Histology laboratories glue a thin cover glass onto every stained tissue slide. By hand this is slow, leaves air bubbles and keeps technicians breathing xylene. They need a benchtop coverslipper: a machine that takes wet slides out of solvent, puts mountant and a cover glass on each, and files them in racks to dry.

It runs all day indoors, in xylene vapour and drips. Broken glass must come out without anyone reaching among the splinters. Driven motion must stop when an access cover or door is opened. The customer's 16 oz mountant bottle stands at the front, where it can be changed by hand.

This is a premium instrument; reliability counts for more than the last saving. The maker is a sheet-metal and machining shop that assembles by hand and can pay for only a few dedicated tools.

| Item | Target or limit |
|---|---|
| Yearly volume | 250 |
| Output | 400 slides an hour |
| Unattended batch | at least 50 slides |
| Slides | 25 to 25.5 wide, 75 to 75.5 long, 0.9 to 1.2 mm thick |
| Cover glasses | ISO 8255-1, 24 mm wide, 40, 50, 55 or 60 mm long |
| Mountant dose | adjustable, up to 100 µl |
| Size, closed | 600 wide, 700 deep, 720 mm high |
| Mass without liquids | 80 kg |
| Mains | 230 V, 195 W at most, IEC C14 inlet |
| Extraction | 38 mm hose |

**Design reasoning**

**Nine seconds a slide**

400 slides an hour leaves 9 s for each. In that time a slide has to be lifted from solvent, get its mountant, get its glass and be filed. My first thought is one arm that does everything in turn. At the speeds small steppers manage, the pickup needs 2 × 165 mm at 100 mm/s, two quarter turns at 180°/s and a 16 mm set-down and return: 4.6 s. The nozzle needs 2 × 120 mm at 50 mm/s, or 4.8 s. Fetching and laying a glass takes about 4.6 s. In series that is 14.0 s, so one arm fails.

I therefore work at stations in parallel: load, dispense, cover and exit, 65 mm apart, with the racks one pitch further on. A belt would carry mountant and xylene round with it and would not locate the slide. A walking beam lifts each slide from below in a pocket of its own. It rises 8 mm, advances 65 mm, drops and returns in 2 × 0.4 + 2 × 0.65 = 2.1 s. The slowest station plus the beam makes 6.9 s, which leaves 2.1 s for acceleration and suction.

**From solvent to rack**

Three baskets of 20 slides stand in a solvent trough. The pickup could travel over them, but then its lift would ride on a second carriage. I move the trough instead, on a 300 mm feed. The cup grips a slide near its top, at the label, and the whole arm swings back 90° to lay it down label up.

The racks also hold 3 × 20. Side by side they would need a second axis to change racks. Stacked at 80 mm, one lift with 240 mm of travel both steps the 3.5 mm slots and changes racks. The price is height.

There are eleven driven axes, and six are straight. These six share one pattern: a NEMA 17 stepper with a Tr8 screw, a 12 mm ball rail and the same milled aluminium carriage, so the shop makes 1,500 carriages a year of one kind. I look at belts for the lifts. The pickup moves less than 1 kg, say 10 N. On a 16-tooth pulley that puts 10 × 5.1 mm = 0.05 N m on an unpowered motor. An 8 mm lead puts 10 × 8/2π = 0.013 N m on it, before friction. Screws win.

At 0.15 N m running torque, and with the screws' efficiencies, the axes give:
- 59 N at 8 mm lead. The pickup needs 10 N and the laying lift about 8 N; transfer and nozzle move level.
- 82 N at 4 mm lead. The full racks and their carrier weigh about 2 kg, so 20 N.
- 104 N at 2 mm lead. The feed pushes less than 4 kg on a level rail.

The beam's eccentric has a 4 mm throw under about 0.25 kg: 0.01 N m against 0.15. On the pickup's swing a 131 g counterweight, 38.5 mm below the pivot, gives 0.049 N m and nearly cancels the arm and head.

**A glass without air under it**

Dropped flat, a glass traps air. I lower it tilted by 12°, front edge first, and hinge it down. If the pivot were at the suction cup, 31 mm behind that edge, the edge would move 31 × sin 12° = 6.4 mm during the hinging. So the arm's pivot lies on the glass's front edge, which stays where it lands, 2 mm from the slide's end. A NEMA 11 motor drives the tilt through a 16 to 40 tooth belt: 0.05 × 2.5 × 0.95 = 0.12 N m, against 0.1 kg × 31 mm = 0.03 N m. The cup's stem gives 5 mm on a spring. The glasses lie on a table that swings under the cup and 48° clear again; its rear stop has four places, one for each length.

The needle must park with its tip 6 mm down in a cup of solvent, yet pass 3 mm over the slide. That would be a twelfth motor. Instead a roller on the nozzle bar climbs a fixed ramp and tilts the bar 2.9°. With the needle 177 mm from the pivot, its tip rises 9 mm.

A 4.5 mm ceramic plunger doses the mountant. Its full stroke is 7.9 mm: 15.9 mm² × 7.9 = 126 µl. An eccentric drives it through a bronze rocker with ball bearings at both contacts, so the plunger takes hardly any side load. The relief valve's 3 bar makes 5 N on the plunger, and I estimate the return spring at 19 N. 24 N × 28/30 × 4 mm = 0.09 N m, against 0.15.

**Xylene, splinters and mains**

Trough, spill pan, drip tray and trap are stainless steel, baskets and solvent cup acetal, suction cups fluororubber. The trap takes 0.53 l below its level switch, more than the trough's 0.49 l, so the solvent can be drawn off and blown back. A valve that closes without current stops siphoning between them.

Glass that breaks at the racks falls past the deck's left edge and through an opening in the base, into a tray that pulls out forward. Inlet, switch and supply sit under their own earthed steel cover with separate vents. The contacts of stop key, door, cover and debris tray lie in series in the coils of two relays, which cut the motor supply and leave the logic alive.

**What 250 a year allows**

A cast frame would need patterns and large machining. I weld a pan from a 6 mm laser-cut base plate and its skirts, and stand an 8 mm deck on five turned posts. Cabinet and chamber walls are folded from 2 mm sheet, which asks for straight bends, reliefs and clinch nuts. Arms and motor brackets are milled 6061. The knobs are turned brass; a plain round top would not show the setting, so each has a line engraved that points to the ticks.

Dedicated tools go to three pieces. The baskets number 750 a year, and milling 40 grooves in each would mean 30,000 grooves. The fascia has a crowned hood that folding cannot give; it is moulded polyamide with 0.6° of draft on its sides. ABS would be easier to mould, but does not stand liquid xylene; the key caps are polyamide too. The window is acrylic, drawn from 6 mm to 4.2 mm, its sides leaning 1.5° to leave the tool. Motors, guides, pump head, valves, supply and display are bought.

**Putting it together and getting back in**

The base gets its feed, supply and vacuum parts first. The deck is built on the bench, with the transfer beneath and two lifts on top, and is lowered onto the posts. The stage follows as the datum for pickup, nozzle and laying arm. Chamber walls, boards and looms go in next. The right panel and the fascia follow. Then the welded cabinet is lowered over the machine, and rear panel, door and window close it.

Each motor has one lead that also carries its sensor. Slit grommets in 24 × 10 mm slots let the plugs through. Hoses to moving heads hang free between clips. The main and driver boards face the removable rear panel; trap and separator are reached through the front door.

**Against the brief**

- Output: 6.9 s of motion in 9 s. To be tested with real suction times, and with the change of baskets and racks after every 60 slides: it has to fit into the same margin, 60 × 2.1 = 126 s a batch.
- Batch: met, 60 slides. The glass stack is 15 mm high, or 88 glasses of 0.17 mm.
- Slides: met. The tightest places are the 25.6 mm stage pockets and 1.5 mm at the foot of the basket slots, for slides of 25.5 and 1.2 mm.
- Cover glasses: met, four stop positions, and 24.3 mm between the cheeks for 24.
- Air bubbles: to be tested, with the customer's mountant and all four lengths.
- Dose: met, 126 µl; repeatability to be tested.
- Size: met, 511 × 634 × 640 mm over hinge, screw heads and exhaust spigot.
- Mass: met, 69 kg.
- Mains: 230 V and C14 inlet, met. The 24 V supply gives 6.5 A, 156 W, so it must reach 80 % efficiency to stay within 195 W. To be tested.
- Extraction: 38 mm spigot, met; vapour capture to be tested. Relays and motors share the casing with the vapour, so its concentration with the fan stopped has to be worked out before release, against xylene's lower explosive limit of about 1 %.
- Bottle: met, a bay 115 mm wide and about 100 mm deep, open to the front. The bottle stands loose in it. A round 16 oz bottle is about 75 mm across and 170 mm high, and 198 mm are free below the fascia.
- Broken glass: met at the racks, by the pull-out tray; to be tested on the stage, where splinters have to be brushed over to the shaft. A short brush would put fingers at risk: from the stage's front edge to the far side of the walking beam's channel it is 283 − 186 = 97 mm. So a narrow brush with 25 mm bristles and a 200 mm handle comes in the box, which leaves 103 mm to hold in front of the stage. The model does not have this brush yet. It sweeps the channel out at its open left end, and on across the deck into the shaft. The chute's wall would stand 17 mm above the deck there, and is cut down to it between the rails. Whether the brush reaches all splinters under the holder table and beside the beam is to be tested.
- Stop on opening: met in the circuit. There are no brakes. Behind its guard, the plunger's spring can turn the pump's eccentric back; whether the two 8 mm lead lifts sink without current is to be tested. If they do, their motors need brakes.
- All-day running: to be tested, for motor heat and wear; missed where xylene drips on the window. The tilt belt's chloroprene and the nitrile rubber of cover seal and grommets swell in xylene too: seal and grommets must become fluororubber, and a resistant belt has to be found.
- Cost: not costed.

Some weak spots remain. The window sweeps about 410 mm out to the left as it opens, and that space must be free. Acrylic does not stand liquid xylene, so splashes on the window must be wiped off. That is not enough here: before release the window must become toughened glass in a steel frame. The shape of pane and frame, and the glass's weight on hinge and catches, have to be worked out; the model does not have this window yet. The fascia's polyamide shrinks by about 1 % in the mould, 1.2 mm on the width of 118 mm, where ABS would shrink by half of that. The mould is cut larger to suit, and whether the fascia warps is to be tested. The racks' aluminium tines are 1.3 mm wide and a fingertip can bend them; racks are held by their handles. That does not protect the tines, so the combs must get a harder sheet. Without encoders, a lost step shows only at the next homing. In every cycle pickup, transfer and laying lift come home and the beam's eccentric passes its index sensor, and the controller must check them there; the other axes need encoders or more frequent homing.

design.py (build123d, millimetres) builds the pieces and their assembly, and ends with product, the parts list, where each made piece names the folder of its shop programs. Its other words: bodies: what moves as one, the first standing still; joins: how the copies of a body hold; joints: a tree, each at 0 in the pose drawn; stops: copies that meet at the end of a range; couples: gears, screws, belts and cables; followers: pushed along until they touch; springs: their two ends; cables: drawn only; order: each copy with the way it comes from, and how far; show: about six seconds of the product at work; beside: lies by the product; yearly: how many are made in a year; spec: the ratings, loads, sizes and flows of such a product; drives: what moves each axis; tools: tool points with their payload. Part 1 of 6:

FILE: design.py
"""Benchtop glass coverslipper: eleven stepper axes in a steel cabinet with a tinted cover.

The origin is on the bench under the front left corner. Pieces that occur once are dimensioned from that datum; repeated
pieces, the fascia and the holder table have an origin of their own. A pair of numbers is a span (from, to)."""

import functools
import math
from collections import defaultdict
from dataclasses import dataclass

from build123d import *


RIGHT, LEFT, REAR, FRONT, UP, DOWN = (1, 0, 0), (-1, 0, 0), (0, 1, 0), (0, -1, 0), (0, 0, 1), (0, 0, -1)
CUT, KEEP = Mode.SUBTRACT, Mode.INTERSECT
HERE = Location()


def frame(origin, z_dir, x_dir=None):
    return Location(Plane(origin=origin, x_dir=x_dir, z_dir=z_dir))


def about(middle, size):
    return middle - size / 2, middle + size / 2


def mid(span):
    return (span[0] + span[1]) / 2


def square(u, v, pitch):
    return [(a, b) for a in about(u, pitch) for b in about(v, pitch)]


# ---- Envelope and base
WIDTH, DEPTH, HEIGHT = 506, 634, 637
SHEET, THIN, LEAD_IN, CORNER_GAP = 2, 1, 0.4, 0.3
CABINET_X, CABINET_Y = (0, 503), (228, 470)
BASE_X, BASE_Y, BASE_Z = (SHEET, CABINET_X[1] - SHEET), (0, CABINET_Y[1] - SHEET), (22, 68)
BASE_TOP, BASE_PLATE, APRON, SILL, FOOT_BOSS = BASE_Z[1], 6, 3, 4, 16
BASE_UNDER = BASE_TOP - BASE_PLATE
SILL_X, SILL_Y = (BASE_X[0] + SILL / 2, BASE_X[1] - SILL / 2), (BASE_Y[0] + APRON, BASE_Y[1] - APRON)
FOOT_X, FOOT_Y, FOOT_D, FOOT_H = (BASE_X[0] + SILL + FOOT_BOSS / 2, BASE_X[1] - SILL - FOOT_BOSS / 2), (135, 445), 30, 44
FEET, FOOT_BOSS_Z = [Pos(x, y) for x in FOOT_X for y in FOOT_Y], (BASE_Z[0], 46)
CARRY_HOLES = [(152, 38), (428, 38)]  # M6
WASTE_BOTTLE_HOLE, WASTE_BOTTLE_D, SHELF_HOLE = (463, 40), 22, (484, 18)
SHAFT_X, SHAFT_Y = (40, 210), (190, 311)  # the racks and broken glass pass through the base
TRAY_X, TRAY_Y, TRAY_Z, TRAY_FACE_X, TRAY_FACE_TOP = (25, 225), (-SHEET, 312), (24, 44), (15, 232), 52
TRAY_RAIL_Y, TRAY_RAIL_W = (20, 310), 15
CATCH_NOSE, CATCH_PITCH, CATCH_TAB_W = 3, 28, 42
TRAY_CATCH, TRAY_LEAD_Y = (112, TRAY_Y[1] + CATCH_NOSE, 35), 345  # the tray shuts off the rack lift's well, so its switch lies in the stop loop
POSTS, POST_D = [(106, 162), (278, 162), (38, 436), (376, 440), (376, 280)], 20
DECK_Z, DECK_X, DECK_Y = (232, 240), (96, 388), (150, 462)
DECK_TOP = DECK_Z[1]
DECK_LOOM_Y, DECK_HOSE_HOLE, LOOM_HOLE_D = 453, (135, 355), 10

# ---- Casing
LEDGE, TUB_X, TUB_FRONT, SKIRT = 263, (0, 386), 15, 52
TUB_WINDOWS = [((40, 215), (100, 235)), ((287, 372), (0, 240))]  # to the trap and the separator; and to the drawer, open below, so that the cabinet is lowered over it
LEDGE_EDGE_Y, LEDGE_STEP_X, LEDGE_STEP_Y, LEDGE_STRIP = 158, 97, 183, 30
JAMB, REAR_STRIP, REAR_STRIP_Z = 23, 18, (BASE_TOP + SHEET, HEIGHT - 3 * SHEET)
DOOR_SHEET, DOOR_BACK = 1.2, 12
DOOR_PATH = [(DOOR_BACK, 235), (DOOR_BACK, LEDGE), (-22, LEDGE), (-22, 154), (-17, 147), (-10, 64)]
DOOR_PIN, DOOR_HINGE_X, DOOR_OPEN = (-6.6, 68.75), (26, 369), 106  # open, it lies on the bench
GRIP_Y, GRIP_Z, GRIP_DEEP = (-7, 7), (164, 242), 10
KNUCKLE_D, HINGE_PIN_D, LEAF = 5, 2.5, 1.5
SEAL, SEAL_X = 6, (5, 388)  # the cover's top closes against a sponge strip under the roof's edge
DOOR_CATCH, TOP_CATCH = (235, TUB_FRONT, 246), (284, CABINET_Y[0], 624)
COVER_CATCH = (344, 126, 275)  # with its switch, right behind the handle, so that a pull there does not twist the cover
COLUMN_X, COLUMN_BACK, LOW_COLUMN_Y, LOW_COLUMN_Z = (388, WIDTH), 200, 102, (72, 265)
HOUSING_X, HOUSING_Y, HOUSING_Z = (225, 415), (CABINET_Y[1], 572), (90, 400)
EXHAUST, EXHAUST_D, EXHAUST_L, VENT_FAN, VENT_FAN_PITCH = (360, 340), 38, 40, 60, 50
INLET, MAINS_SWITCH, EARTH, PANEL_EARTH = (463, 210), (463, 262), (470, 458), (470, 172)
BOARD_VENTS, VENT_SIZE = [(40 + 36 * k, 560) for k in range(5)], (4, 30)  # few, so that the fan draws on the chamber
MAINS_VENTS = [(INLET[0] + 8 * k, 95) for k in range(-2, 3)] + [(x, MAINS_SWITCH[1]) for x in about(INLET[0], 32)]
MAINS_BAY_X, MAINS_BAY_Y, MAINS_BAY_TOP, SUPPLY_LEAD = 439, 280, 290, (437, 100)
BAY_WALL_X, BAY_WALL_TOP, BAY_HOSE = (395, 495), 388, (462, 320)  # behind the fascia
COVER_X, COVER_BACK, COVER_Z, COVER_WALL, COVER_EDGE_R, COVER_DRAFT = (0, 387), 222, (265, 633), 4.2, 8, 1.5  # a sheet of 6 is drawn out to this wall
COVER_GATE, COVER_GATE_R = (196, 342), 6  # the right wall laps the fascia's side, and is cut back to this corner for the pickup's motor
COVER_ARC = [(78, COVER_Z[0]), (128, 450), (196, COVER_Z[1])]
COVER_PIN, COVER_HINGE_Z, COVER_OPEN = (-1.5, 225), (275, 607), 182.7  # open, its side lies flat against the cabinet
COVER_SCREW_Y, COVER_SCREW_Z, JAMB_SCREW_Z = 212, (288, 390, 594), (308, 441, 574)
HANDLE_X, HANDLE_Z, HANDLE_PITCH, HANDLE_OUT = 284, 291, 128, 36

# ---- Fascia and key panel: u across, v up the slope, n out of the bezel's face
PANEL_TILT, FASCIA_WALL, FASCIA_DRAFT, FASCIA_DEEP, FASCIA_ROUND = 19, 3, 0.6, 150, 1
PANEL = Pos(mid(COLUMN_X), 89, 393) * Rot(90 - PANEL_TILT, 0, 0)
FASCIA_ARC = [(68, 266), (113, 450), (183, HEIGHT)]
BEZEL_W, BEZEL_L, WINDOW_W, WINDOW_V, WINDOW_DEEP = 107, 229, 83, (21, 198), 12
HOOD_W, HOOD_R, HOOD_CROWN = 106, 170, [(-113, -6), (-44, 3), (-18, -17)]  # (v, n) of its lower edge, its crease and the end of its cap
NECK_W = 80  # notch for the neck of a 16 oz bottle
PANEL_BOSSES = [(u, v) for u in (-25, 25) for v in (10.5, 210)]
PANEL_POSTS, PANEL_STANDOFF, PANEL_BOARD_U, PANEL_BOARD_V = [(u, v) for u in (-45, 45) for v in (28, 112, 190)], 12, (-50, 50), (22, 196)
KEYS = [(-23, 124), (0, 124), (23, 124), (-20, 102), (20, 102), (20, 77), (20, 60)]
KEY_SIZE, STOP_KEY, STOP_KEY_SIZE = (17, 6), (20, 39), (18, 19)
KEY_BODY, STOP_KEY_BODY = (6, 6), (9.8, 9.2)
KNOBS, KNOB_D, KNOB_H, KNOB_TICKS, TICK_R = [(-19, 73), (-19, 38)], 13, 13, (75, 105, 135, 165), 11
FLUTE_COUNT, FLUTE_D, FLUTE_L, FLUTE_DEEP = 10, 3, 8, 0.4
FLUTES = [tuple(at.position)[:2] for at in PolarLocations((KNOB_D + FLUTE_D) / 2 - FLUTE_DEEP, FLUTE_COUNT, 180 / FLUTE_COUNT)]
DISPLAY_V, DISPLAY_SIZE, DISPLAY_GLASS = 169, (72, 45), (68, 25)
BOARD = 1.6

# ---- Chamber
WALL_Y, WALL_X, RECESS_Y, RECESS_X, PARTITION_X = 312, (2, 312), 323, 298, 391
ROOF_UNDER = HEIGHT - SHEET
WALL_OPENING = [(160, DECK_TOP - 1), (160, 314, 4), (218, 314), (218, 438, 4), (283, 438, 1.9), (283, 434, 1.9), (254, 434, 3), (254, 390, 3), (283, 390, 4), (283, 296), (320, 296), (320, DECK_TOP - 1)]
GROMMET, GROMMET_SIZE = (182, 556), (20, 10)
DRY_FAN_SIZE, DRY_FAN_PITCH, FAN_SLOT, FAN_SLOT_PITCH = 40, 32, 3.5, 6.5
FAN_GUARD_PATH, FAN_GUARD_Z, FAN_WINDOW_X = [(87, WALL_Y + 1), (127, 294), (141, WALL_Y), (158, WALL_Y)], (293, 339), (85, 140)
SHROUD_X, SHROUD_Y, SHROUD_Z, SHROUD_FLOOR_X, SHROUD_FLANGE_Y = (8, 79), 233, (610, 633), (51, 82), (239, 280)
TIE_Z, WALL_TAB_Z, PICKUP_GATE, PARTITION_TABS = (393, 433), (460, 478), (256, 337), (314, 618)
RACK_LEAD_HOLE, SIPHON_Z, PLUG_HOLE = (48, 622), 620, (24, 10)  # a motor lead passes with its plug on

# ---- Slides and stage
SLIDE, COVER_GLASS, GLASS_T = (25, 75, 1), (24, 50), 0.17  # slides of 25 to 25.5 by 75 to 75.5, and 0.9 to 1.2 thick; ISO 8255-1 cover glasses
STATION_PITCH, STAGE_Z, SLIDE_Y = 65, 284, (224, 299)  # the label lies at the rear
LOAD_X, DISPENSE_X, COVERING_X, EXIT_X, RACK_X = (330 - STATION_PITCH * k for k in range(5))
STATIONS = (LOAD_X, DISPENSE_X, COVERING_X, EXIT_X)
FRONT_RAIL_Y, REST_TOP, FRONT_RAIL_X, DISPENSE_REST_X = (208, 246), 277, (112, 213), (252, 284)  # the laying arm dips in between these two
PLINTH_X, PLINTH_Y, PLINTH_TOP, RAIL_BACK_TOP = 98, 186, 257, 281
REST_Y, REST_W, REST_SILL, REST_FINGER = (SLIDE_Y[0] - 6, SLIDE_Y[0] + 5), 22, 3, 6
SLIDE_RESTS = [Pos(x, 0) for x in STATIONS[1:]]
REST_PINS = [(x, SLIDE_Y[0] - 2.5) for x in about(0, REST_W - REST_FINGER)]
REAR_RAIL_X, REAR_RAIL_Y, LOAD_REST_Y, LOAD_REST_W = (102, 362), (292, 301), 243.5, 44
FENCE_X, FENCE_Z = (114, 350), (270, 290)
SPLASH_X, SPLASH_Y, SPLASH_TOP = (303, 352), (188, 236), 282
CHUTE_X, CHUTE_Y, CHUTE_Z, CHUTE_BACK_TOP = 64, (186, SHAFT_Y[1] - 1), (110, PLINTH_TOP), 282
SLIDE_POCKET, POCKET_FLARE = 25.6, 1.5  # a wider slide centres itself on the flares

# ---- Straight axes: X runs from the motor's face along the screw, Z stands on the mounting face
SCREW_Z, SCREW_D, HOME_X, RAIL_X, RAIL_PITCH, SENSOR_X, BRACKET = 26, 8, 50, 24, 25, 17.5, 10
BLOCK_TOP, BLOCK_PITCH, CARRIAGE_L, CARRIAGE_W, CARRIAGE_TOP = 13, 20, 40, 32, 49  # MGN12H ball guide
PAYLOAD_PITCH, NUT_PITCH, FOOT_PITCH, UPRIGHT_W, UPRIGHT = 28, 16, 16, 30, 12
NEMA17, NEMA17_PITCH, NEMA17_L, NEMA11, NEMA11_PITCH, NEMA11_L, PILOT_D, MOTOR_SHAFT = 42, 31, 34, 28, 23, 32, 22, 5
SHAFT_BORE, JOURNAL, PILOT_BORE, SOCKET = MOTOR_SHAFT + 0.02, MOTOR_SHAFT - 0.02, PILOT_D + 0.03, (6, 16, 10)
FLAT = 0.5  # every set screw bears on a flat of this depth
ON_FLAT = MOTOR_SHAFT / 2 - FLAT


@dataclass
class Slideway:
    """A stepper with a Tr8 lead screw over a ball rail. out: how far the carriage stands from home; bed: what it is screwed to."""
    name: str
    origin: tuple
    along: tuple
    normal: tuple
    travel: float
    out: float
    lead: float
    speed: float
    bed: float
    end_bearing: bool = False
    plug_side: int = 1

    def at(self, x=0, y=0, z=0):
        return frame(self.origin, self.normal, self.along) * Pos(x, y, z)

    @property
    def carriage(self):
        return self.at(HOME_X + self.out)

    @property
    def motor(self):
        return self.at(z=SCREW_Z) * frame((0, 0, 0), RIGHT, (0, self.plug_side, 0))

    @property
    def screw_l(self):
        return self.travel + 82

    @property
    def rail_l(self):
        return self.travel + 55


FEED = Slideway("Feed", (LOAD_X, 56, BASE_TOP), REAR, UP, 300, 8, 2, 30, BASE_PLATE, True)
RACK = Slideway("Rack", (24, 286, 598), DOWN, FRONT, 240, 3, 4, 40, UPRIGHT, True)
PICKUP = Slideway("Pickup", (420, 301, 362), DOWN, FRONT, 165, 0, 8, 100, UPRIGHT)
TRANSFER = Slideway("Transfer", (134, 205, DECK_Z[0]), RIGHT, DOWN, STATION_PITCH, STATION_PITCH, 8, 100, 8, plug_side=-1)
NOZZLE = Slideway("Nozzle", (DISPENSE_X, 515, DECK_TOP), FRONT, UP, 120, 120, 8, 50, 8)
LAYING = Slideway("Laying", (173, 385, 442), DOWN, RIGHT, 72, 62, 8, 80, UPRIGHT)
AXES = [FEED, RACK, PICKUP, TRANSFER, NOZZLE, LAYING]

SPILL_X, SPILL_Y, SPILL_Z = (290.5, 354.5), (-3, 277.3), (BASE_TOP + CARRIAGE_TOP, 123.5)  # a pan travels under the trough and shelters the feed's motor, screw and rail
CRADLE_SHEET, CRADLE_Y, CRADLE_W = 3, (26, 276), 40
CRADLE_Z = (SPILL_Z[0] + THIN, SPILL_Z[0] + THIN + CRADLE_SHEET)
TELESCOPE_W, TELESCOPE_H, TELESCOPE_L, TELESCOPE_STEP = 35, 12, CRADLE_Y[1] - CRADLE_Y[0], 120  # each moving member runs out by one step
AT_TELESCOPE = Pos(LOAD_X, CRADLE_Y[0], CRADLE_Z[1])
DRAWER_W, DRAWER_Y, DRAWER_Z, DRAWER_SHEET = 44, (2, 247), (CRADLE_Z[1] + TELESCOPE_H + SHEET, 218), 1.2  # the rim is 18 over the solvent; the pickup head dips in behind the front wall
DRAWER_FLOOR, PULL_Y, PULL_Z = DRAWER_Z[0] + DRAWER_SHEET, (-9, DRAWER_Y[0] - 1), (163, 181)
PULL_CHEEK_END, PULL_CHEEK_Z, PULL_CHEEK_PLAY = 16, (140, 156), 0.8  # the trough's front stands between two cheeks, so that it cannot tip off the drawn-out drawer
LATCH_X, LATCH_Y, LATCH_Z, LATCH_W, LATCH_EAR = 300, 215, 146, 14, 18  # the drawer's catch draws it home
DRAWER_PINS = [(LOAD_X - 16, y) for y in (40, 232)]  # both on one side, so that the trough seats only with its drain to the rear
DRAIN_Z, SOCKET_X, SOCKET_Y, SOCKET_SCREW_Y = DRAWER_Z[0] + 6.5, (306, 338), (252, CRADLE_Y[1]), 257
BASKET_W, BASKET_L, BASKET_H, BASKET_FOOT_L, BASKET_FLOOR, BASKET_PITCH, SLOTS = 30, 69, 56, 74, 12, 3.2, 20
BAY_PITCH, DIVIDER_SIZE = BASKET_FOOT_L + 0.4 + DRAWER_SHEET, (36, 25)
DIVIDERS = [Pos(LOAD_X, DRAWER_Y[1] - DRAWER_SHEET / 2 - BAY_PITCH * k, DRAWER_FLOOR) for k in (3, 2, 1)]  # one in front of each bay
BASKETS = [at * Pos(0, BAY_PITCH / 2) for at in DIVIDERS]
BASKET_WALL, BASKET_DRAFT, BASKET_WINDOW_Z, BASKET_FOOT_Z = 2, 0.5, (22, 46), (1, 2.5)
BASKET_SLOT, BASKET_RIB_TOP = (26.6, 2.15), 49  # at the ribs' top; with their draft the slots are 1.5 wide at the floor
BASKET_SLOTS = [BASKET_PITCH * (k - (SLOTS - 1) / 2) for k in range(SLOTS)]
BAIL_D, BAIL_HOLE, BAIL_R, BAIL_Z, BAIL_H, BAIL_SPAN, BAIL_HOOK = 1.5, 2.2, 2.5, 50, 43, 72.4, 4.5
BAIL_TO_RIM = Vector(DRAWER_W / 2 - DRAWER_SHEET, DRAWER_Z[1] - DRAWER_FLOOR - BAIL_Z)  # a bail may fall on either rim: it then lies under the pickup's stub and short of its arm
BAIL_LEAN = math.degrees(math.atan2(BAIL_TO_RIM.X, BAIL_TO_RIM.Y) - math.asin(BAIL_D / 2 / BAIL_TO_RIM.length))
BAILS = [at * Pos(0, 0, BAIL_Z) for at in BASKETS]

# ---- Pickup: the cup takes a slide by its label, and the whole arm swings back to lay it down with the label up and at the rear
STUB, SWING, PICKUP_ARM_X, PICKUP_ARM_Y = (218, 394), (222, 311), (356, 368), (208, 248)
SWING_PLATE_X, YOKE_Y, YOKE_Z = (369, 375), (244, 252), about(PICKUP.carriage.position.Z, 40)
HEAD_X, HEAD_Y, HEAD_Z, PICKUP_CUP_Z, CUP_D, CUP_L, STUB_SEAT = (324, 344), about(STUB[0], 12), (372, 400), 378, 10, 8, 9.5
PICKUP_ARM_LOW, WEIGHT_Y, WEIGHT_L = SWING[1] - 17, (203, 238), 43  # the weight balances the arm, so that it stays where it is without current
SWING_END_ANGLE, SWING_STOP_D = 91, 4  # the arm's rear edge meets a pin just past the flat position
SWING_STOP = tuple(Vector(SWING) + Vector(PICKUP_ARM_Y[1] - SWING[0] + SWING_STOP_D / 2, 20).rotate(Axis.Z, -SWING_END_ANGLE))[:2]
ELBOW_TURN, ELBOW_Z, ELBOW_SPIGOT = -30, 4.5, (4.3, 9)
GUARD_RUN, GUARD_BEND, GUARD_DROP, GUARD_COIL = 16, 16, 30, (5, 0.5, 2.5)  # the hose's guard spring; its mean diameter, wire and pitch
BELT_PITCH, BELT_W, PULLEY_L, PULLEY_HUB, SMALL_TEETH, LARGE_TEETH = 2, 6, 14, 6, 16, 40  # GT2
SMALL_BEARING = (5, 6.9, 11)  # 685: bore, inner ring, outside
END_BEARING = (5, 8.5, 16)  # 625
PUMP_BEARING = (15, 17.9, 24)  # 6802
BEARING_W, PRESS = 5, 0.01
BELT_SETTING, WASHER = 0.7, 0.5  # the belt is tensioned by sliding its motor up to so far either way

# ---- Walking beam
LIFT_X = TRANSFER.carriage.position.X
SHELF_Z, LIFT_PLATE_W, LIFT_PLATE_Y, LIFT_PLATE_Z = (175, DECK_Z[0] - CARRIAGE_TOP), 52, (246, 252), (127, 226)
LIFT_CAM_Z, CAM_D, CAM_THROW, ROLLER_D, LIFT_BLOCK_Z = 150, 24, 4, 10, 201
ROLLER_Z = LIFT_CAM_Z - CAM_THROW + CAM_D / 2 + ROLLER_D / 2
LIFT_RAIL_Z, LIFT_RAIL_L = 169, 85
BEAM_POST_Y, BEAM_POST_Z = (LIFT_PLATE_Y[1] + BLOCK_TOP, LIFT_PLATE_Y[1] + BLOCK_TOP + 6), (155, 262)
BEAM_X, BEAM_Y, BEAM_SEAT, BEAM_LUG = (123, 347), (249, 285), STAGE_Z - 4, 2.5
RAIL_W, BLOCK_W, LAND, LAND_PLAY, BLOCK_PLAY = 12, 27, 1, 0.06, 0.2  # shelf, block and rail each lie against milled lands, which set the beam level

# ---- Nozzle
NEEDLE_Y, NEEDLE_TIP, BAR, BAR_Z, BAR_PIVOT_Y, BAR_RAISE = 178, 279, 12, 350, 355, 12.3  # parked, the tip is 6 deep in its cup
BAR_WORK, BAR_ROLLER_Y = 2.9, 321  # as the nozzle leaves the cup, a ramp tilts the bar so far and holds the tip 3 over the slide
RAMP_X, RAMP_Y, RAMP_SLOPE_Y, RAMP_LEG = (283, 291), (315, 448), (322, 332), 18
RISER_W, RISER_Y, RISER_Z = 24, about(NOZZLE.carriage.position.Y, CARRIAGE_L), (DECK_TOP + CARRIAGE_TOP, 358)
NOZZLE_HOLDER, NOZZLE_HOLDER_Z, BAR_REST, NEEDLE_THREAD, TUBE_PORT = 14, (312, 360), (DISPENSE_X, 340), 7, 10.5
NEEDLE_SETTING, NEEDLE_NUT = 2, 2.7  # the needle is screwed up to so far in or out, until it passes 0.5 over the wiping blade, and is then locked by its nut
DRIP_X, DRIP_Y, DRIP_TOP, WASTE_TOP, WASTE_FLOOR = (228, 297), (161, 204), 270, 278, 262
SOLVENT_CUP_D, SOLVENT_CUP_TOP, BLADE_X, BLADE_TOP, TAB_TOP = 22, 285, DISPENSE_X - 7, 287.5, 292
DRIP_PINS = [(x, y) for x in (DRIP_X[0] - 1.7, DRIP_X[1] + 1.7) for y in about(mid(DRIP_Y), 16)] + [(250, DRIP_Y[0] - 1.7), (250, DRIP_Y[1] + 1.7)]

# ---- Laying arm and holder table
TILT_MOTOR, CANTILEVER_X = (338, 350), (222, 234)
CANTILEVER_NOSE, GUARD_X = [(206, 269), (206, 312), (286, 367), (308, 367)], (222, 250)
ARM_X, ARM_TAB_X, ARM_TAB_Y, ARM_TAB_Z = (215, 221), 207, (240, 246), (306, 330)
STEM_Y, CUP_Z, STEM_BRACKET_Z, STEM_GIVE, STEM_SPRING_Z = 257, 293, (322, 332), 5, 308
STEM_PIN_D, STEM_PIN_Z = 2.5, STEM_BRACKET_Z[1] + 3  # a pin in the collar runs between two in the bracket, so the cup cannot turn
STEM_GUIDES = [(COVERING_X + 8.5, y) for y in about(STEM_Y, 2 * STEM_PIN_D + 0.04)]
TABLE_PIVOT, TABLE_PARKED, TABLE_Z, TABLE_W, HOLDER_R = (COVERING_X, 316), 32, (292, 297), 28.5, 63
TABLE_T = TABLE_Z[1] - TABLE_Z[0]
LAY_ANGLE, TABLE_CLEAR, SLEEVE_D, SLEEVE_H, SLEEVE_FLANGE = 12, -16, 24, 44, 4
PEEL_ANGLE = -3  # the cup tilts as it rises, and so peels the top glass off the stack
TABLE = Pos(*TABLE_PIVOT, TABLE_Z[0]) * Rot(0, 0, -TABLE_PARKED)
TABLE_SEAT = Pos(0, -HOLDER_R, TABLE_T)
HOLDER = TABLE * TABLE_SEAT
TABLE_PINS, TABLE_NOSE, TABLE_TAIL, STACK_H = [(x, 0) for x in about(0, 10)], -46, 49, 15
TABLE_SLOT, TABLE_SLOT_DEEP = (3.5, 2.55), 4.2  # one pin centres the table; the other only clocks it, in a slot along their line
HOLDER_INSIDE, HOLDER_H, GLASS_FRONT = COVER_GLASS[0] + 0.3, STACK_H + 1, -27  # a glass of any length is laid 2 from the slide's front end
CHEEK = [(GLASS_FRONT - 3, 0), (GLASS_FRONT - 3, HOLDER_H), (GLASS_FRONT + 3, HOLDER_H), (GLASS_FRONT + 3, 1.5, 3.2), (12, HOLDER_H, 10), (37, HOLDER_H), (37, 0)]  # it dips for the laying arm
STOP_WALL, STOP_FOOT, STOP_L, STOP_PRONG, STOP_SILL = 3, 3, 15, 4, 6
FRONT_STOP = Pos(0, GLASS_FRONT) * Rot(0, 0, 180)
REAR_STOPS = {length: Pos(0, GLASS_FRONT + length + 0.4) for length in (40, 50, 55, 60)}
HOLDER_STOPS = [HOLDER * at for at in (FRONT_STOP, REAR_STOPS[COVER_GLASS[1]])]
BAFFLE_X, BAFFLE_Y, BAFFLE_TOP = (158, 220), (WALL_Y + 3, 342), 316
PIVOT, ARM_FOOT = (TABLE_PIVOT[1] - HOLDER_R + GLASS_FRONT, CUP_Z), 12  # the arm tilts about the front edge of the glass on its cup, so that edge stays where it lands

# ---- Racks
RACK_PITCH, RACK_H, RACK_Z, RACK_FIRST_SLOT, RACK_SLOT_PITCH, RACK_SLOT, RACK_MOUTH = 80, 78, 282, 6, 3.5, 2.2, 2.8
CARRIER_X, CARRIER_Y, CARRIER_Z, CARRIER = 45, (234, 303), (272, 568), 3
RACKS = [Pos(CARRIER_X + 5, mid(SLIDE_Y), RACK_Z + RACK_PITCH * k) for k in range(3)]
RACK_GUIDES = [Pos(CARRIER_X, mid(SLIDE_Y), RACK_Z - 1 + RACK_PITCH * k) for k in range(4)]
RACK_W, RACK_L, RACK_HANDLE_Y, RACK_HANDLE_W, COMB_SHEET, RACK_BACK_Y = 36, 69, (-66, -40), 18, 1.5, 40
RACK_LIP_X, RACK_LIP_ANGLE = (26, 33), 20  # past the sensor the back flares beyond the stage's fence, and leads the slide in
RUNNER_END, GUIDE_Y, GUIDE_MOUTH, NOSE = 38, (-25, 41), 6, 2.5  # runner and guides are chamfered both ways
MAGNET_X, MAGNET_D, MAGNET_H = 56, 10, 4.5  # each rack is pushed in against its magnet
CARRIER_BACK = mid(SLIDE_Y) + RACK_BACK_Y + MAGNET_H
RACK_MAGNETS = [frame((MAGNET_X, CARRIER_BACK, at.position.Z + RACK_H / 2), FRONT) for at in RACKS]
RACK_SENSOR, SENSOR_REACH, SENSOR_L = (71, 300), 9, 30  # before a run the lift passes each rack's back by it

# ---- Mountant pump: on the right wall. An eccentric under the guard presses one arm of a rocker down, and a roller on the other lifts the plunger
PUMP_CAM, PUMP_PLATE, PUMP_PLATE_Z, PUMP_FLANGE_X = (245, 532), 4, (488, 595), 360
PUMP_PLATE_X = (PARTITION_X - PUMP_PLATE, PARTITION_X)
ROCKER_PIVOT = (PUMP_CAM[0] + 30, PUMP_CAM[1] + CAM_THROW - PUMP_BEARING[2] / 2)
ROCKER_X, ROCKER_HUB, ROCKER_ARM, ROCKER_TURN, STUD_D, STUD_PLAY = (375, 381), 14, 8, 16.1, 6, 0.2
PLUNGER, PLUNGER_D, SHOE_D, ROCKER_ROLLER_Z = (372, 303), 4.5, 10.5, ROCKER_PIVOT[1] - CAM_THROW
PLUNGER_Z = ROCKER_ROLLER_Z + PUMP_BEARING[2] / 2
BARREL_Z, BARREL_D, PUMP_PORT_Z = (567, 591), 12, 572
PUMP_HEAD_X, PUMP_HEAD_Y, PUMP_HEAD_Z, RELIEF_CAP, RELIEF_D = (368, PUMP_PLATE_X[0]), (226, 283), (555, 586), (245, 568), 20
RINSE_PORTS, RINSE_Z = [(384, 288), (384, 294)], 572
LUBE, LUBE_SHELF, LUBE_D = (366, 298), 414, 28
PUMP_GUARD_X, PUMP_GUARD_Y, PUMP_GUARD_Z = 366, (222.5, 282), (447, 554)
PUMP_GUARD_STEP, PUMP_GUARD_TOP, PUMP_GUARD_TAB_Z = (248, 503), PUMP_PLATE_Z[1] + 1, (424, 482)
PUMP_STUDS = [ROCKER_PIVOT, (ROCKER_PIVOT[0], ROCKER_PIVOT[1] + 20)]  # both carry the guard, and the lower one the rocker

# ---- Vacuum and electrics
VACUUM_PUMP, VALVES, DRAIN_VALVE, SUPPLY = (75, 385), (150, 400), (258, 350), (475, 365)
TRAP, SEPARATOR = (150, 85), (60, 48)  # both are reached through the door
TRAP_D, TRAP_H, TRAP_WALL, TRAP_PLATE, TRAP_FOOT, TRAP_LID, TRAP_LID_D = 101.6, 85, 2, 3, 112, 5, 122
TRAP_PORTS, GASKET, GASKET_SEAT, DIP_D, DIP_WALL = [(0, -22), (0, 22), (22, 0)], 2, 1.6, 8, 1  # air, solvent, level switch
TRAP_RIM = TRAP_PLATE + TRAP_H
TRAP_TOP = TRAP_RIM + GASKET_SEAT + TRAP_LID
BOARD_TRAY_X, BOARD_TRAY_Y, BOARD_TRAY_TOP, STANDOFF = (12, 236), 420, 622, 8
BOARD_W, DRIVER_H, MAIN_H, BOARD_INSET = 190, 70, 100, 5
DRIVER_BOARDS = [frame((mid(BOARD_TRAY_X), BOARD_TRAY_Y + STANDOFF, 305 + 80 * k), REAR, LEFT) for k in range(3)]
MAIN_BOARD = frame((mid(BOARD_TRAY_X), BOARD_TRAY_Y + STANDOFF, 560), REAR, LEFT)
MOTOR_PLUGS, BUS_PLUGS = [(-68 + 36 * k, -20) for k in range(4)], {"in": (72, 20), "out": (72, -20)}
MAIN_PLUGS = {"supply": (-78, -35), "cover": (-62, -35), "level": (-50, -35), "drawer": (-36, -35), "valves": (-14, -35), "tray": (mid(BOARD_TRAY_X) - TRAY_CATCH[0], -35),
              "door": (22, -35), "drain": (34, -35), "vacuum": (46, -35), "bus": (72, -35), "panel": (-72, 35), "vent": (-22, 35), "dryer": (24, 35), "rack": (mid(BOARD_TRAY_X) - RACK_SENSOR[0], 35)}
PANEL_PLUG = (25, 140)
TRAY_LEAD_HOLES = [(DRIVER_BOARDS[n] * Pos(MOTOR_PLUGS[k][0], 40)).position for n, k in ((1, 3), (2, 0), (2, 1), (2, 3))]
TRAY_BUSHES = [frame((at.X, BOARD_TRAY_Y, at.Z), REAR, RIGHT) for at in TRAY_LEAD_HOLES]
WALL_BUSH = frame((RACK_LEAD_HOLE[0], WALL_Y, RACK_LEAD_HOLE[1]), REAR, RIGHT)
ROUND_BUSHES = [frame((PARTITION_X, PLUNGER[1], SIPHON_Z), RIGHT), frame((BAY_HOSE[0], LOW_COLUMN_Y, BAY_HOSE[1]), REAR), frame((MAINS_BAY_X, *SUPPLY_LEAD), RIGHT)]
SIPHON_GUIDE = Pos(187, -44, 0)


def board_holes(height):
    return [(u, v) for u in (*about(0, BOARD_W - 2 * BOARD_INSET), 0) for v in about(0, height - 2 * BOARD_INSET)]


# ======== Features
PLANES = {"x": (Plane.YZ, RIGHT), "y": (Plane.XZ, REAR), "z": (Plane.XY, UP)}  # sketches are in (y, z), (x, z) and (x, y)


def pull(sketch, axis, span, mode, at):
    plane, way = PLANES[axis]
    placed = at * Pos(Vector(way) * span[0]) * Location(plane) * sketch
    extrude(placed, amount=span[1] - span[0], dir=(at * Pos(way)).position - at.position, mode=mode)


def outline(corners):
    """A polygon; a third number rounds its corner."""
    with BuildSketch() as sketch:
        Polygon(*(c[:2] for c in corners), align=None)
        for u, v, radius in (c for c in corners if len(c) > 2 and c[2]):
            fillet(sketch.vertices().sort_by_distance((u, v))[0], radius)
    return sketch.sketch


def prism(axis, span, corners, mode=Mode.ADD, at=HERE):
    pull(outline(corners), axis, span, mode, at)


def block(x, y, z, r=0, axis="z", mode=Mode.ADD, at=HERE):
    """A box, its edges along the axis rounded by r."""
    u, v, span = {"x": (y, z, x), "y": (x, z, y), "z": (x, y, z)}[axis]
    prism(axis, span, [(u[0], v[0], r), (u[1], v[0], r), (u[1], v[1], r), (u[0], v[1], r)], mode, at)


def pads(axis, span, centres, size, r=0, mode=Mode.ADD, at=HERE):
    """A pattern of like rectangles."""
    with BuildSketch() as sketch:
        with Locations(*centres):
            RectangleRounded(*size, r) if r else Rectangle(*size)
    pull(sketch.sketch, axis, span, mode, at)


def rods(axis, span, centres, d, mode=Mode.ADD, at=HERE):
    with BuildSketch() as sketch:
        with Locations(*centres):
            Circle(d / 2)
    pull(sketch.sketch, axis, span, mode, at)


def holes(axis, span, centres, d, at=HERE):
    rods(axis, span, centres, d, CUT, at)


def turned(profile, mode=Mode.ADD, at=HERE):
    """A profile of (diameter, z) revolved about Z."""
    section = at * Location(Plane.XZ) * outline([(d / 2, *rest) for d, *rest in profile])
    revolve(section, build_axis(at), mode=mode)


def build_axis(at):
    return Axis(at.position, (at * Pos(UP)).position - at.position)


def seat(mouth, way, d, depth, point=0):
    """A bore that fits, with its lead-in; way points out of its mouth, and point is the depth of the drill's cone."""
    turned([(0, 0), (d + 2 * LEAD_IN, 0), (d, -LEAD_IN), (d, -depth), (0, -depth - point)], CUT, frame(mouth, way))


def drafted(size, v, top, bottom, angle, r=0, mode=Mode.ADD):
    """A rectangle about (0, v) at the height top, rounded by r, and growing by the angle toward the height bottom."""
    grow, sections = (top - bottom) * math.tan(math.radians(angle)), []
    for z, more in ((top, 0), (bottom, grow)):
        with BuildSketch(Plane((0, v, z))) as section:
            RectangleRounded(size[0] + 2 * more, size[1] + 2 * more, r + more) if r else Rectangle(size[0] + 2 * more, size[1] + 2 * more)
        sections.append(section.sketch)
    loft(sections, ruled=True, mode=mode)


def flats(spans, radius=MOTOR_SHAFT / 2):
    """For set screws, on the -X side of a shaft along Z."""
    for span in spans:
        block((-radius - 1, FLAT - radius), about(0, 2 * radius), span, mode=CUT)


def folded(axis, span, path, t=SHEET, r=None, at=HERE):
    """Sheet bent along a path, with inside radius r; the metal lies to the left of the path, or to the right if t is negative."""
    r, points = r or abs(t), [Vector(p) for p in path]
    ways = [(b - a).normalized() for a, b in zip(points, points[1:])]
    near, far = [], []
    for point, before, after in zip(points, ways[:1] + ways, ways + ways[-1:]):
        turn = before.cross(after).Z * t
        moved = point + Vector(UP).cross(before + after) * (t / (1 + before.dot(after)))
        radii = (0, 0) if abs(turn) < 1e-9 else (r + abs(t), r) if turn > 0 else (r, r + abs(t))
        near.append((point.X, point.Y, radii[0]))
        far.append((moved.X, moved.Y, radii[1]))
    prism(axis, span, near + far[::-1], at=at)


# ======== Screws; set screws, and all screws in what moves, go in with medium thread lock
# The five screws that pass the cover go in dry, with a nylon patch
PITCH = {2.5: 0.45, 3: 0.5, 4: 0.7, 5: 0.8, 6: 1, 8: 1.25}
CLEARANCE = {2.5: 2.9, 2.9: 3.4, 3: 3.4, 4: 4.5, 5: 5.5, 6: 6.6}
CLINCH = {3: (4.2, 6.3, 1.5), 4: (5.4, 7.9, 2)}  # shank, body and height of the nut
STANDARD = {"Cap": "ISO4762", "Pan": "ISO7045", "Sunk": "ISO10642", "Button": "ISO7380", "Set": "ISO4026", "Tapping": "TAPPING"}


@dataclass
class Screws:
    """Like screws. heads: where they bear; way: where the driver comes from; grip: what they pass before the thread."""
    kind: str
    d: float
    length: float
    way: tuple
    heads: list
    grip: float = 0

    @property
    def name(self):
        return f"{self.kind} screw {'' if self.kind == 'Tapping' else 'M'}{self.d:g}x{self.length:g}"

    @property
    def places(self):
        return [frame(head, self.way) for head in self.heads]

    def moved(self, *places):
        way = (places[0] * Pos(self.way)).position - places[0].position
        return Screws(self.kind, self.d, self.length, tuple(way), [tuple((p * Pos(h)).position) for p in places for h in self.heads], self.grip)

    def cut(self, profile):
        with BuildPart() as tool:
            turned([(0, profile[0][1]), *profile, (0, profile[-1][1])])
        add([place * tool.part.solid() for place in self.places], mode=CUT)

    def clear(self, counterbore=0):
        """Clearance holes through the grip, countersunk or counterbored for the head."""
        hole, head = CLEARANCE[self.d], 2.24 * self.d
        if self.kind == "Sunk":
            self.cut([(head, 0), (hole, (hole - head) / 2), (hole, -self.grip)])
        elif counterbore:
            self.cut([(2 * self.d + 0.5, counterbore), (2 * self.d + 0.5, 0), (hole, 0), (hole, -self.grip)])
        else:
            self.cut([(hole, 0.2), (hole, -self.grip)])

    def tap(self, depth=None):
        """Tapped holes: so deep, or blind with room for the tap past the screw's tip."""
        end = self.grip + depth if depth else self.length + math.ceil(4 * PITCH[self.d])
        self.cut([(self.d, -self.grip), (self.d, -end)])

    def clinch(self, t=SHEET):
        """Holes for the clinch nuts that carry the thread in thin sheet."""
        shank = CLINCH[self.d][0]
        self.cut([(shank, -self.grip), (shank, -self.grip - t)])

    def threads(self, depth):
        """The tapped holes that a bought unit has for these screws."""
        return [{"male": False, "d": self.d, "pitch": PITCH[self.d], "from": list(Vector(h) - Vector(self.way) * self.grip),
                 "to": list(Vector(h) - Vector(self.way) * (self.grip + depth))} for h in self.heads]


def set_screw(tip, way, length=4):
    return Screws("Set", 3, length, way, [tuple(Vector(tip) + Vector(way) * length)])


def tap_for_set_screw(screw, wall):
    """From the outside, wall away from the tip, into the bore."""
    screw.cut([(screw.d, wall - screw.length), (screw.d, -screw.length - 1)])


# In a straight axis
def rail_holes(axis):
    return [RAIL_X + 10 + RAIL_PITCH * k for k in range(int((axis.rail_l - 15) // RAIL_PITCH) + 1)]


def rail_screws(axis):
    free = [x for x in rail_holes(axis) if abs(x - HOME_X - axis.out) > 26]
    return Screws("Cap", 3, 8, UP, [(x, 0, 3.5) for x in sorted({free[0], free[len(free) // 2], free[-1]})], 3.5).moved(axis.at())


def bracket_screws(bed):
    return Screws("Sunk", 4, {6: 12, 8: 16, 12: 20}[bed], DOWN, [(BRACKET / 2, y, -bed) for y in about(0, FOOT_PITCH)], bed)


def motor_screws(grip, length, pitch=NEMA17_PITCH, d=3, kind="Cap"):
    """Through a plate into a motor whose face is at z = 0."""
    return Screws(kind, d, length, UP, [(u, v, grip) for u, v in square(0, 0, pitch)], grip)


def upright_screws(axis, floor, bed):
    return Screws("Cap", 5, bed + 8 if bed == 8 else 16, RIGHT, [(axis.origin[2] - floor + bed, y, -UPRIGHT / 2) for y in about(0, FOOT_PITCH)], bed).moved(axis.at())


def payload_screws(grip, length, kind="Cap"):
    return Screws(kind, 4, length, UP, [(x, 0, CARRIAGE_TOP + grip) for x in about(0, PAYLOAD_PITCH)], grip)


SCREW_LINE = frame((0, 0, SCREW_Z), RIGHT, REAR)
AXIS_MOTOR_SCREWS = motor_screws(BRACKET, 14).moved(SCREW_LINE)
SENSOR_SCREWS = Screws("Cap", 3, 8, UP, [(SENSOR_X, y, 3) for y in about(0, 20)], 3)
BLOCK_SCREWS = Screws("Cap", 3, 30, UP, [(x, y, 40) for x, y in square(0, 0, BLOCK_PITCH)], 40 - BLOCK_TOP)
NUT_SCREWS = Screws("Cap", 3, 8, RIGHT, [(CARRIAGE_L / 2 + 3.5, 0, z) for z in about(SCREW_Z, NUT_PITCH)], 3.5)
RACK_FOOT, LAYING_FOOT, PICKUP_FOOT = upright_screws(RACK, DECK_TOP, 8), upright_screws(LAYING, DECK_TOP, 8), upright_screws(PICKUP, BASE_TOP, BASE_PLATE)

# In the base and the frame
APRONS = [HERE, Pos(sum(BASE_X), sum(BASE_Y), 0) * Rot(0, 0, 180)]
TRAY_RAILS = [Pos(TRAY_X[0] - SHEET - 0.5, mid(TRAY_RAIL_Y), 0), Pos(TRAY_X[1] + SHEET + 0.5, mid(TRAY_RAIL_Y), 0) * Rot(0, 0, 180)]
TRAY_RAIL_SCREWS = Screws("Sunk", 3, 10, UP, [(9, y, BASE_TOP) for y in (-115, 0, 115)], BASE_PLATE).moved(HERE)
TRAY_BRACKET_SCREWS = Screws("Sunk", 3, 10, UP, [(x, TRAY_CATCH[1] + 12, BASE_TOP) for x in about(TRAY_CATCH[0], 20)], BASE_PLATE)
POST_FOOT_SCREWS = Screws("Cap", 6, 16, DOWN, [(x, y, BASE_UNDER) for x, y in POSTS], BASE_PLATE)
POST_TOP_SCREWS = Screws("Sunk", 6, 20, UP, [(x, y, DECK_TOP) for x, y in POSTS], 8)
SUPPLY_SCREWS = Screws("Cap", 3, 10, DOWN, [(0, y, -BASE_PLATE) for y in (-58, 58)], BASE_PLATE)
VACUUM_PUMP_SCREWS = Screws("Cap", 4, 8, UP, [(0, y, 2) for y in (-48, 48)], 2)
VALVE_SCREWS = Screws("Cap", 4, 20, UP, [(0, y, 14) for y in (-46, 46)], 14)
DRAIN_VALVE_SCREWS = Screws("Cap", 3, 10, DOWN, [(x, y, -BASE_PLATE) for x, y in zip(about(0, 11), about(0, 14))], BASE_PLATE)
TRAP_SCREWS = Screws("Cap", 4, 8, UP, [(x, y, TRAP_PLATE) for x, y in square(0, 0, TRAP_FOOT - 16)], TRAP_PLATE)
TRAP_LID_SCREWS = Screws("Cap", 4, 10, UP, [((TRAP_LID_D + TRAP_D) / 4, 0, TRAP_TOP)], TRAP_LID).moved(*(Rot(0, 0, 60 * k) for k in range(6)))
SEPARATOR_SCREWS = Screws("Cap", 4, 8, UP, [(0, y, 2) for y in about(0, 42)], 2)
AT_SUPPLY, AT_VACUUM_PUMP, AT_VALVES, AT_DRAIN_VALVE, AT_TRAP, AT_SEPARATOR = (Pos(*spot, BASE_TOP) for spot in (SUPPLY, VACUUM_PUMP, VALVES, DRAIN_VALVE, TRAP, SEPARATOR))
MAINS_COVER_SCREWS = Screws("Pan", 4, 8, UP, [(MAINS_BAY_X - 10, y, BASE_TOP + SHEET + WASHER) for y in (345, 445)], SHEET + WASHER)
EARTH_SCREW = Screws("Pan", 4, 8, UP, [(*EARTH, BASE_TOP + 1.5)], 1.5)
EARTH_POINTS = [Pos(*EARTH, BASE_TOP), frame((PANEL_EARTH[0], BASE_Y[1], PANEL_EARTH[1]), FRONT)]  # a toothed washer bites through the paint under each lug

# In the casing; toothed washers bond the cabinet and the right panel to the earthed base
TUB_FOOT_SCREWS = Screws("Cap", 3, 10, DOWN, [(TUB_X[1] - 10, y, BASE_UNDER) for y in (35, 85)], BASE_PLATE)
HOOD_SCREWS = Screws("Pan", 4, 8, LEFT, [(-WASHER, y, 57) for y in (36, 185, 233, 441)], SHEET + WASHER)
SIDE_SCREWS = Screws("Pan", 4, 8, RIGHT, [(CABINET_X[1] + WASHER, y, 57) for y in (160, 233, 441)], SHEET + WASHER)
ROOF_SCREWS = Screws("Pan", 3, 6, UP, [(x, RECESS_Y + 12, HEIGHT) for x in (318, 372)], SHEET)
ROOF_SIDE_SCREWS = Screws("Sunk", 3, 6, UP, [(CABINET_X[1] - 12, 440, HEIGHT)], SHEET)
REAR_STRIPS = [Pos(x, BASE_Y[1]) for x in (BASE_X[0] + REAR_STRIP / 2, BASE_X[1] - REAR_STRIP / 2)]
REAR_SCREWS = Screws("Pan", 3, 6, REAR, [(0, SHEET, z) for z in (110, 350, 590)], SHEET)
HOUSING_SCREWS = Screws("Pan", 3, 6, REAR, [(x, HOUSING_Y[0] + SHEET, z) for x in (HOUSING_X[0] - 9, HOUSING_X[1] + 9) for z in (130, 360)], SHEET)
AT_EXHAUST = frame((EXHAUST[0], HOUSING_Y[1], EXHAUST[1]), REAR, RIGHT)
VENT_FAN_SCREWS = Screws("Pan", 4, 10, UP, [(u, v, 3) for u, v in square(0, 0, VENT_FAN_PITCH)], 3 + SHEET)
AT_INLET, AT_MAINS_SWITCH = (frame((x, CABINET_Y[1], z), REAR, way) for (x, z), way in ((INLET, UP), (MAINS_SWITCH, RIGHT)))
INLET_SCREWS = Screws("Pan", 3, 6, UP, [(u, 0, 2) for u in about(0, 40)], 2)
AT_DOOR_CATCH, AT_COVER_CATCH, AT_TRAY_CATCH, AT_TOP_CATCH = (frame(spot, FRONT, RIGHT) for spot in (DOOR_CATCH, COVER_CATCH, TRAY_CATCH, TOP_CATCH))
CATCH_SCREWS = Screws("Pan", 3, 8, UP, [(u, 0, 0) for u in about(0, CATCH_PITCH)], SHEET)
DOOR_HINGE_SCREWS = Screws("Cap", 3, 10, DOWN, [(x, 8, BASE_UNDER) for x in (50, 197, 345)], BASE_PLATE)
COVER_HINGE_SCREWS = Screws("Pan", 3, 5, FRONT, [(15, CABINET_Y[0] - LEAF, z) for z in JAMB_SCREW_Z], LEAF)
COVER_SIDE = Pos(COVER_X[0], COVER_BACK, 0) * Rot(0, 0, COVER_DRAFT)
COVER_SCREWS = Screws("Button", 4, 8, LEFT, [(0, COVER_SCREW_Y - COVER_BACK, z) for z in COVER_SCREW_Z], COVER_WALL).moved(COVER_SIDE)
COVER_CURVE = Edge.make_three_point_arc(*[(HANDLE_X, y, z) for y, z in COVER_ARC])
HANDLE_SHARE = (HANDLE_Z - COVER_Z[0]) / (COVER_CURVE % 0).Z / COVER_CURVE.length
AT_HANDLE = frame(COVER_CURVE @ HANDLE_SHARE, Vector(RIGHT).cross(COVER_CURVE % HANDLE_SHARE), RIGHT)
HANDLE_SCREWS = [Screws("Pan", 4, length, DOWN, [(u, 0, -grip)], grip) for u, length, grip in zip(about(0, HANDLE_PITCH), (10, 12), (COVER_WALL, COVER_WALL + SHEET))]  # the right one also holds the strike

# Behind the fascia
PANEL_BACK = -WINDOW_DEEP - SHEET
PANEL_BOARD_FACE = -WINDOW_DEEP - PANEL_STANDOFF

FASCIA_SCREWS = Screws("Tapping", 2.9, 9.5, DOWN, [(u, v, PANEL_BACK) for u, v in PANEL_BOSSES], SHEET)
PANEL_BOARD_SCREWS = Screws("Pan", 3, 6, DOWN, [(u, v, PANEL_BOARD_FACE - BOARD) for u, v in PANEL_POSTS], BOARD)
CHASSIS_SCREWS = [Screws("Pan", 3, 6, way, [(x, COLUMN_BACK + 11, z) for z in (470, 570)], SHEET) for way, x in ((LEFT, PARTITION_X), (RIGHT, CABINET_X[1]))]
AT_KNOBS = [PANEL * Pos(u, v, PANEL_BOARD_FACE) for u, v in KNOBS]
SELECTOR_BODY, SELECTOR_BUSH, SELECTOR_NUT, SELECTOR_SHAFT = 10.7, 7, 2, 6
KNOB_SCREW = set_screw((FLAT - SELECTOR_SHAFT / 2, 0, PANEL_STANDOFF + 6), LEFT, 3)

# In the chamber
WALL_FOOT_SCREWS = Screws("Pan", 4, 8, UP, [(x, WALL_Y + 13, DECK_TOP + SHEET) for x in (50, 80)], SHEET)
CORNER_FOOT_SCREWS = Screws("Pan", 4, 8, UP, [(x, RECESS_Y + 26, DECK_TOP + SHEET) for x in (318, 372)], SHEET)
TIE_SCREWS = Screws("Pan", 3, 6, FRONT, [(270, WALL_Y, z) for z in about(mid(TIE_Z), 24)], SHEET)
FAN_FACE = frame(FAN_GUARD_PATH[0], UP, Vector(FAN_GUARD_PATH[1]) - Vector(FAN_GUARD_PATH[0]))
AT_DRY_FAN = FAN_FACE * frame((DRY_FAN_SIZE / 2 + 2, 0, mid(FAN_GUARD_Z) - 1), FRONT, RIGHT)
DRY_FAN_SCREWS = Screws("Pan", 3, 6, UP, [(u, -u, THIN) for u in about(0, DRY_FAN_PITCH)], THIN)
FAN_GUARD_SCREWS = Screws("Pan", 3, 5, FRONT, [(152, WALL_Y - 1, z) for z in about(mid(FAN_GUARD_Z), 28)], 1)
SHROUD_SCREWS = Screws("Pan", 3, 6, REAR, [(SHROUD_X[1] - 11, WALL_Y + SHEET, z) for z in about(mid(SHROUD_Z) - 1.5, 10)], SHEET)
SHROUD_FLOOR_SCREWS = Screws("Pan", 3, 6, DOWN, [(SHROUD_X[1] - 14, y, SHROUD_Z[0] - SHEET) for y in about(mid(SHROUD_FLANGE_Y), 26)], SHEET)
PARTITION_SCREWS = Screws("Pan", 3, 6, FRONT, [(PARTITION_X - 9, RECESS_Y, z) for z in PARTITION_TABS], SHEET)
HOSE_CLIPS = [frame((x, WALL_Y, z), FRONT, RIGHT) for x, z in ((195, 433), (113, 358))]  # for the laying cup's hose and the drying fan's lead
HOSE_CLIP_SCREW = Screws("Pan", 3, 6, UP, [(0, 0, 0)], SHEET)
AT_RACK_SENSOR = frame((RACK_SENSOR[0], WALL_Y, RACK_SENSOR[1]), FRONT, UP)
BOARD_TRAY_SCREWS = Screws("Cap", 4, 12, DOWN, [(x, BOARD_TRAY_Y + 14, DECK_Z[0]) for x in (70, 180)], 8)
BOARD_POSTS = [at * Pos(u, v) for at, height in [(MAIN_BOARD, MAIN_H)] + [(at, DRIVER_H) for at in DRIVER_BOARDS] for u, v in board_holes(height)]
BOARD_SCREWS = Screws("Pan", 3, 6, UP, [(0, 0, BOARD)], BOARD).moved(*BOARD_POSTS)

# In the drawer, the stage and the walking beam
CRADLE_SCREWS = payload_screws(THIN + CRADLE_SHEET, 12, "Sunk").moved(FEED.carriage)  # with sealant where they pass the pan's floor
AT_LATCH = frame((LATCH_X, LATCH_Y + CATCH_NOSE, LATCH_Z), FRONT, UP)
LATCH_SCREWS = Screws("Sunk", 3, 8, UP, [(u, 0, CRADLE_SHEET - SHEET) for u in about(0, CATCH_PITCH)], CRADLE_SHEET).moved(AT_LATCH)
AT_DRAIN = frame((LOAD_X, DRAWER_Y[1], DRAIN_Z), REAR)
DRAIN_SCREWS = Screws("Cap", 3, 8, LEFT, [(SOCKET_X[0] - 3, SOCKET_SCREW_Y, z) for z in about(DRAIN_Z, 8)], 3)
TELESCOPE_SCREWS = Screws("Sunk", 3, 6, DOWN, [(x, y, -CRADLE_SHEET) for x in about(0, 20) for y in about(TELESCOPE_L / 2, 210)], CRADLE_SHEET)
PULL_SCREWS = Screws("Sunk", 3, 6, UP, [(x, y, TELESCOPE_H + SHEET) for x, y in ((5.5, 20), (-5.5, 130), (5.5, 200))], SHEET)
FRONT_RAIL_SCREWS, REAR_RAIL_SCREWS = (
    Screws("Cap", 4, 45, UP, [(x, y, REST_TOP) for x in xs], REST_TOP - DECK_TOP)
    for xs, y in (((118, 180, 277), FRONT_RAIL_Y[0] + 5.5), (about(mid(REAR_RAIL_X), REAR_RAIL_X[1] - REAR_RAIL_X[0] - 12), mid(REAR_RAIL_Y))))
SLIDE_REST_SCREW = Screws("Pan", 3, 8, UP, [(0, mid(REST_Y), REST_TOP + REST_SILL)], REST_SILL)
FENCE_SCREWS = Screws("Pan", 3, 6, REAR, [(x, REAR_RAIL_Y[1] + THIN, FENCE_Z[0] + 6) for x in (130, mid(FENCE_X), 334)], THIN)
SPLASH_SCREWS = Screws("Pan", 3, 8, RIGHT, [(SPLASH_X[0] + SHEET, y, mid(DECK_Z)) for y in (204, 228)], SHEET)
CHUTE_SCREWS = Screws("Pan", 3, 6, LEFT, [(DECK_X[0] - THIN, y, mid(DECK_Z)) for y in (200, 275)], THIN)
LOAD_REST_SCREWS = Screws("Pan", 4, 8, UP, [(x, LOAD_REST_Y + 14, DECK_TOP + 2) for x in about(LOAD_X - 4, 24)], 2)
SHELF_SCREWS = payload_screws(8, 16).moved(TRANSFER.carriage)
LIFT_PLATE_SCREWS = Screws("Cap", 3, 12, REAR, [(x, LIFT_PLATE_Y[1], mid(SHELF_Z)) for x in about(LIFT_X, 42)], 6 - LAND)
AT_LIFT_MOTOR = frame((LIFT_X, LIFT_PLATE_Y[0], LIFT_CAM_Z), REAR, UP)
AT_LIFT_RAIL = frame((LIFT_X, BEAM_POST_Y[0], LIFT_RAIL_Z), FRONT, UP)
AT_LIFT_BLOCK = AT_LIFT_RAIL * Pos(LIFT_BLOCK_Z - LIFT_RAIL_Z, 0, 0)
LIFT_RAIL_HOLES = [5 + RAIL_PITCH * k for k in range(4)]
LIFT_RAIL_SCREWS = Screws("Cap", 3, 8, UP, [(x, 0, 3.5) for x in LIFT_RAIL_HOLES[::3]], 3.5).moved(AT_LIFT_RAIL)
LIFT_BLOCK_SCREWS = Screws("Cap", 3, 8, UP, [(x, y, BLOCK_TOP + 5) for x, y in square(0, 0, BLOCK_PITCH)], 5).moved(AT_LIFT_BLOCK)
AT_ROLLER = frame((LIFT_X, BEAM_POST_Y[0], ROLLER_Z), FRONT, UP)
BEAM_SCREWS = Screws("Cap", 3, 8, UP, [(x, mid(BEAM_POST_Y), BEAM_POST_Z[1] + SHEET) for x in about(LIFT_X, 20)], SHEET)
CAM_ON_MOTOR, PLATE_MOTOR_SCREWS = Pos(0, 0, 6.5), motor_screws(6, 10)
SHAFT_SCREW = set_screw((-ON_FLAT, 0, 3), LEFT)  # in the hub of an eccentric or a pulley

# In the pickup and the nozzle
YOKE_SCREWS = payload_screws(8, 16, "Sunk").moved(PICKUP.carriage)
SWING_PLATE_SCREWS = Screws("Sunk", 3, 12, LEFT, [(SWING_PLATE_X[0], mid(YOKE_Y), z) for z in about(mid(YOKE_Z), 22)], 6)
AT_SWING_MOTOR, AT_STUB = frame((SWING_PLATE_X[1], *SWING), LEFT, REAR), frame((HEAD_X[1] - STUB_SEAT, *STUB), RIGHT, REAR)
SWING_MOTOR_SCREWS = motor_screws(6, 10, kind="Sunk").moved(AT_SWING_MOTOR)
SWING_SCREW, STUB_SCREW = (set_screw((PICKUP_ARM_X[1] - 4.5, y - ON_FLAT, z), FRONT) for y, z in (SWING, STUB))
WEIGHT_SCREWS = Screws("Cap", 4, 50, DOWN, [(mid(PICKUP_ARM_X), y, PICKUP_ARM_LOW - WEIGHT_L) for y in (214, 231)], WEIGHT_L)
HEAD_SCREW = Screws("Pan", 3, 5, FRONT, [(HEAD_X[1] - 5, STUB[0] - ON_FLAT - 5, STUB[1])])
AT_PICKUP_CUP, AT_ELBOW = frame((LOAD_X, HEAD_Y[1], PICKUP_CUP_Z), REAR, RIGHT), Pos(LOAD_X, STUB[0], HEAD_Z[1]) * Rot(0, 0, ELBOW_TURN)
RISER_SCREWS = payload_screws(42, 50).moved(NOZZLE.carriage)
NOZZLE_HOLDER_SCREW = Screws("Pan", 3, 10, UP, [(DISPENSE_X, NEEDLE_Y + y, NOZZLE_HOLDER_Z[1]) for y in (12, 20)], 4)
AT_NEEDLE, AT_TUBE_NUT = (Pos(DISPENSE_X, NEEDLE_Y, z) for z in NOZZLE_HOLDER_Z)
AT_BAR_ROLLER = frame((mid(RAMP_X) - BEARING_W / 2, BAR_ROLLER_Y, BAR_Z), RIGHT)
RAMP_SCREWS = Screws("Cap", 4, 16, DOWN, [(mid(RAMP_X), y, DECK_Z[0]) for y in (RAMP_Y[0] + RAMP_LEG / 2, RAMP_Y[1] - RAMP_LEG / 2)], 8)

# In the laying arm and the holder table
CANTILEVER_SCREWS = payload_screws(12, 20).moved(LAYING.carriage)
AT_TILT_MOTOR = frame((CANTILEVER_X[0] + 1, *TILT_MOTOR), RIGHT, UP)
TILT_MOTOR_SCREWS = motor_screws(11 + WASHER, 14, NEMA11_PITCH, 2.5).moved(AT_TILT_MOTOR)
TILT_PULLEYS = [frame((CANTILEVER_X[1] + 0.5, *TILT_MOTOR), RIGHT, DOWN), frame((CANTILEVER_X[1] + 0.5, *PIVOT), RIGHT, UP)]
GUARD_SLOPE = Vector(0, *CANTILEVER_NOSE[2]) - Vector(0, *CANTILEVER_NOSE[1])
GUARD_NORMAL = Vector(RIGHT).cross(GUARD_SLOPE).normalized()
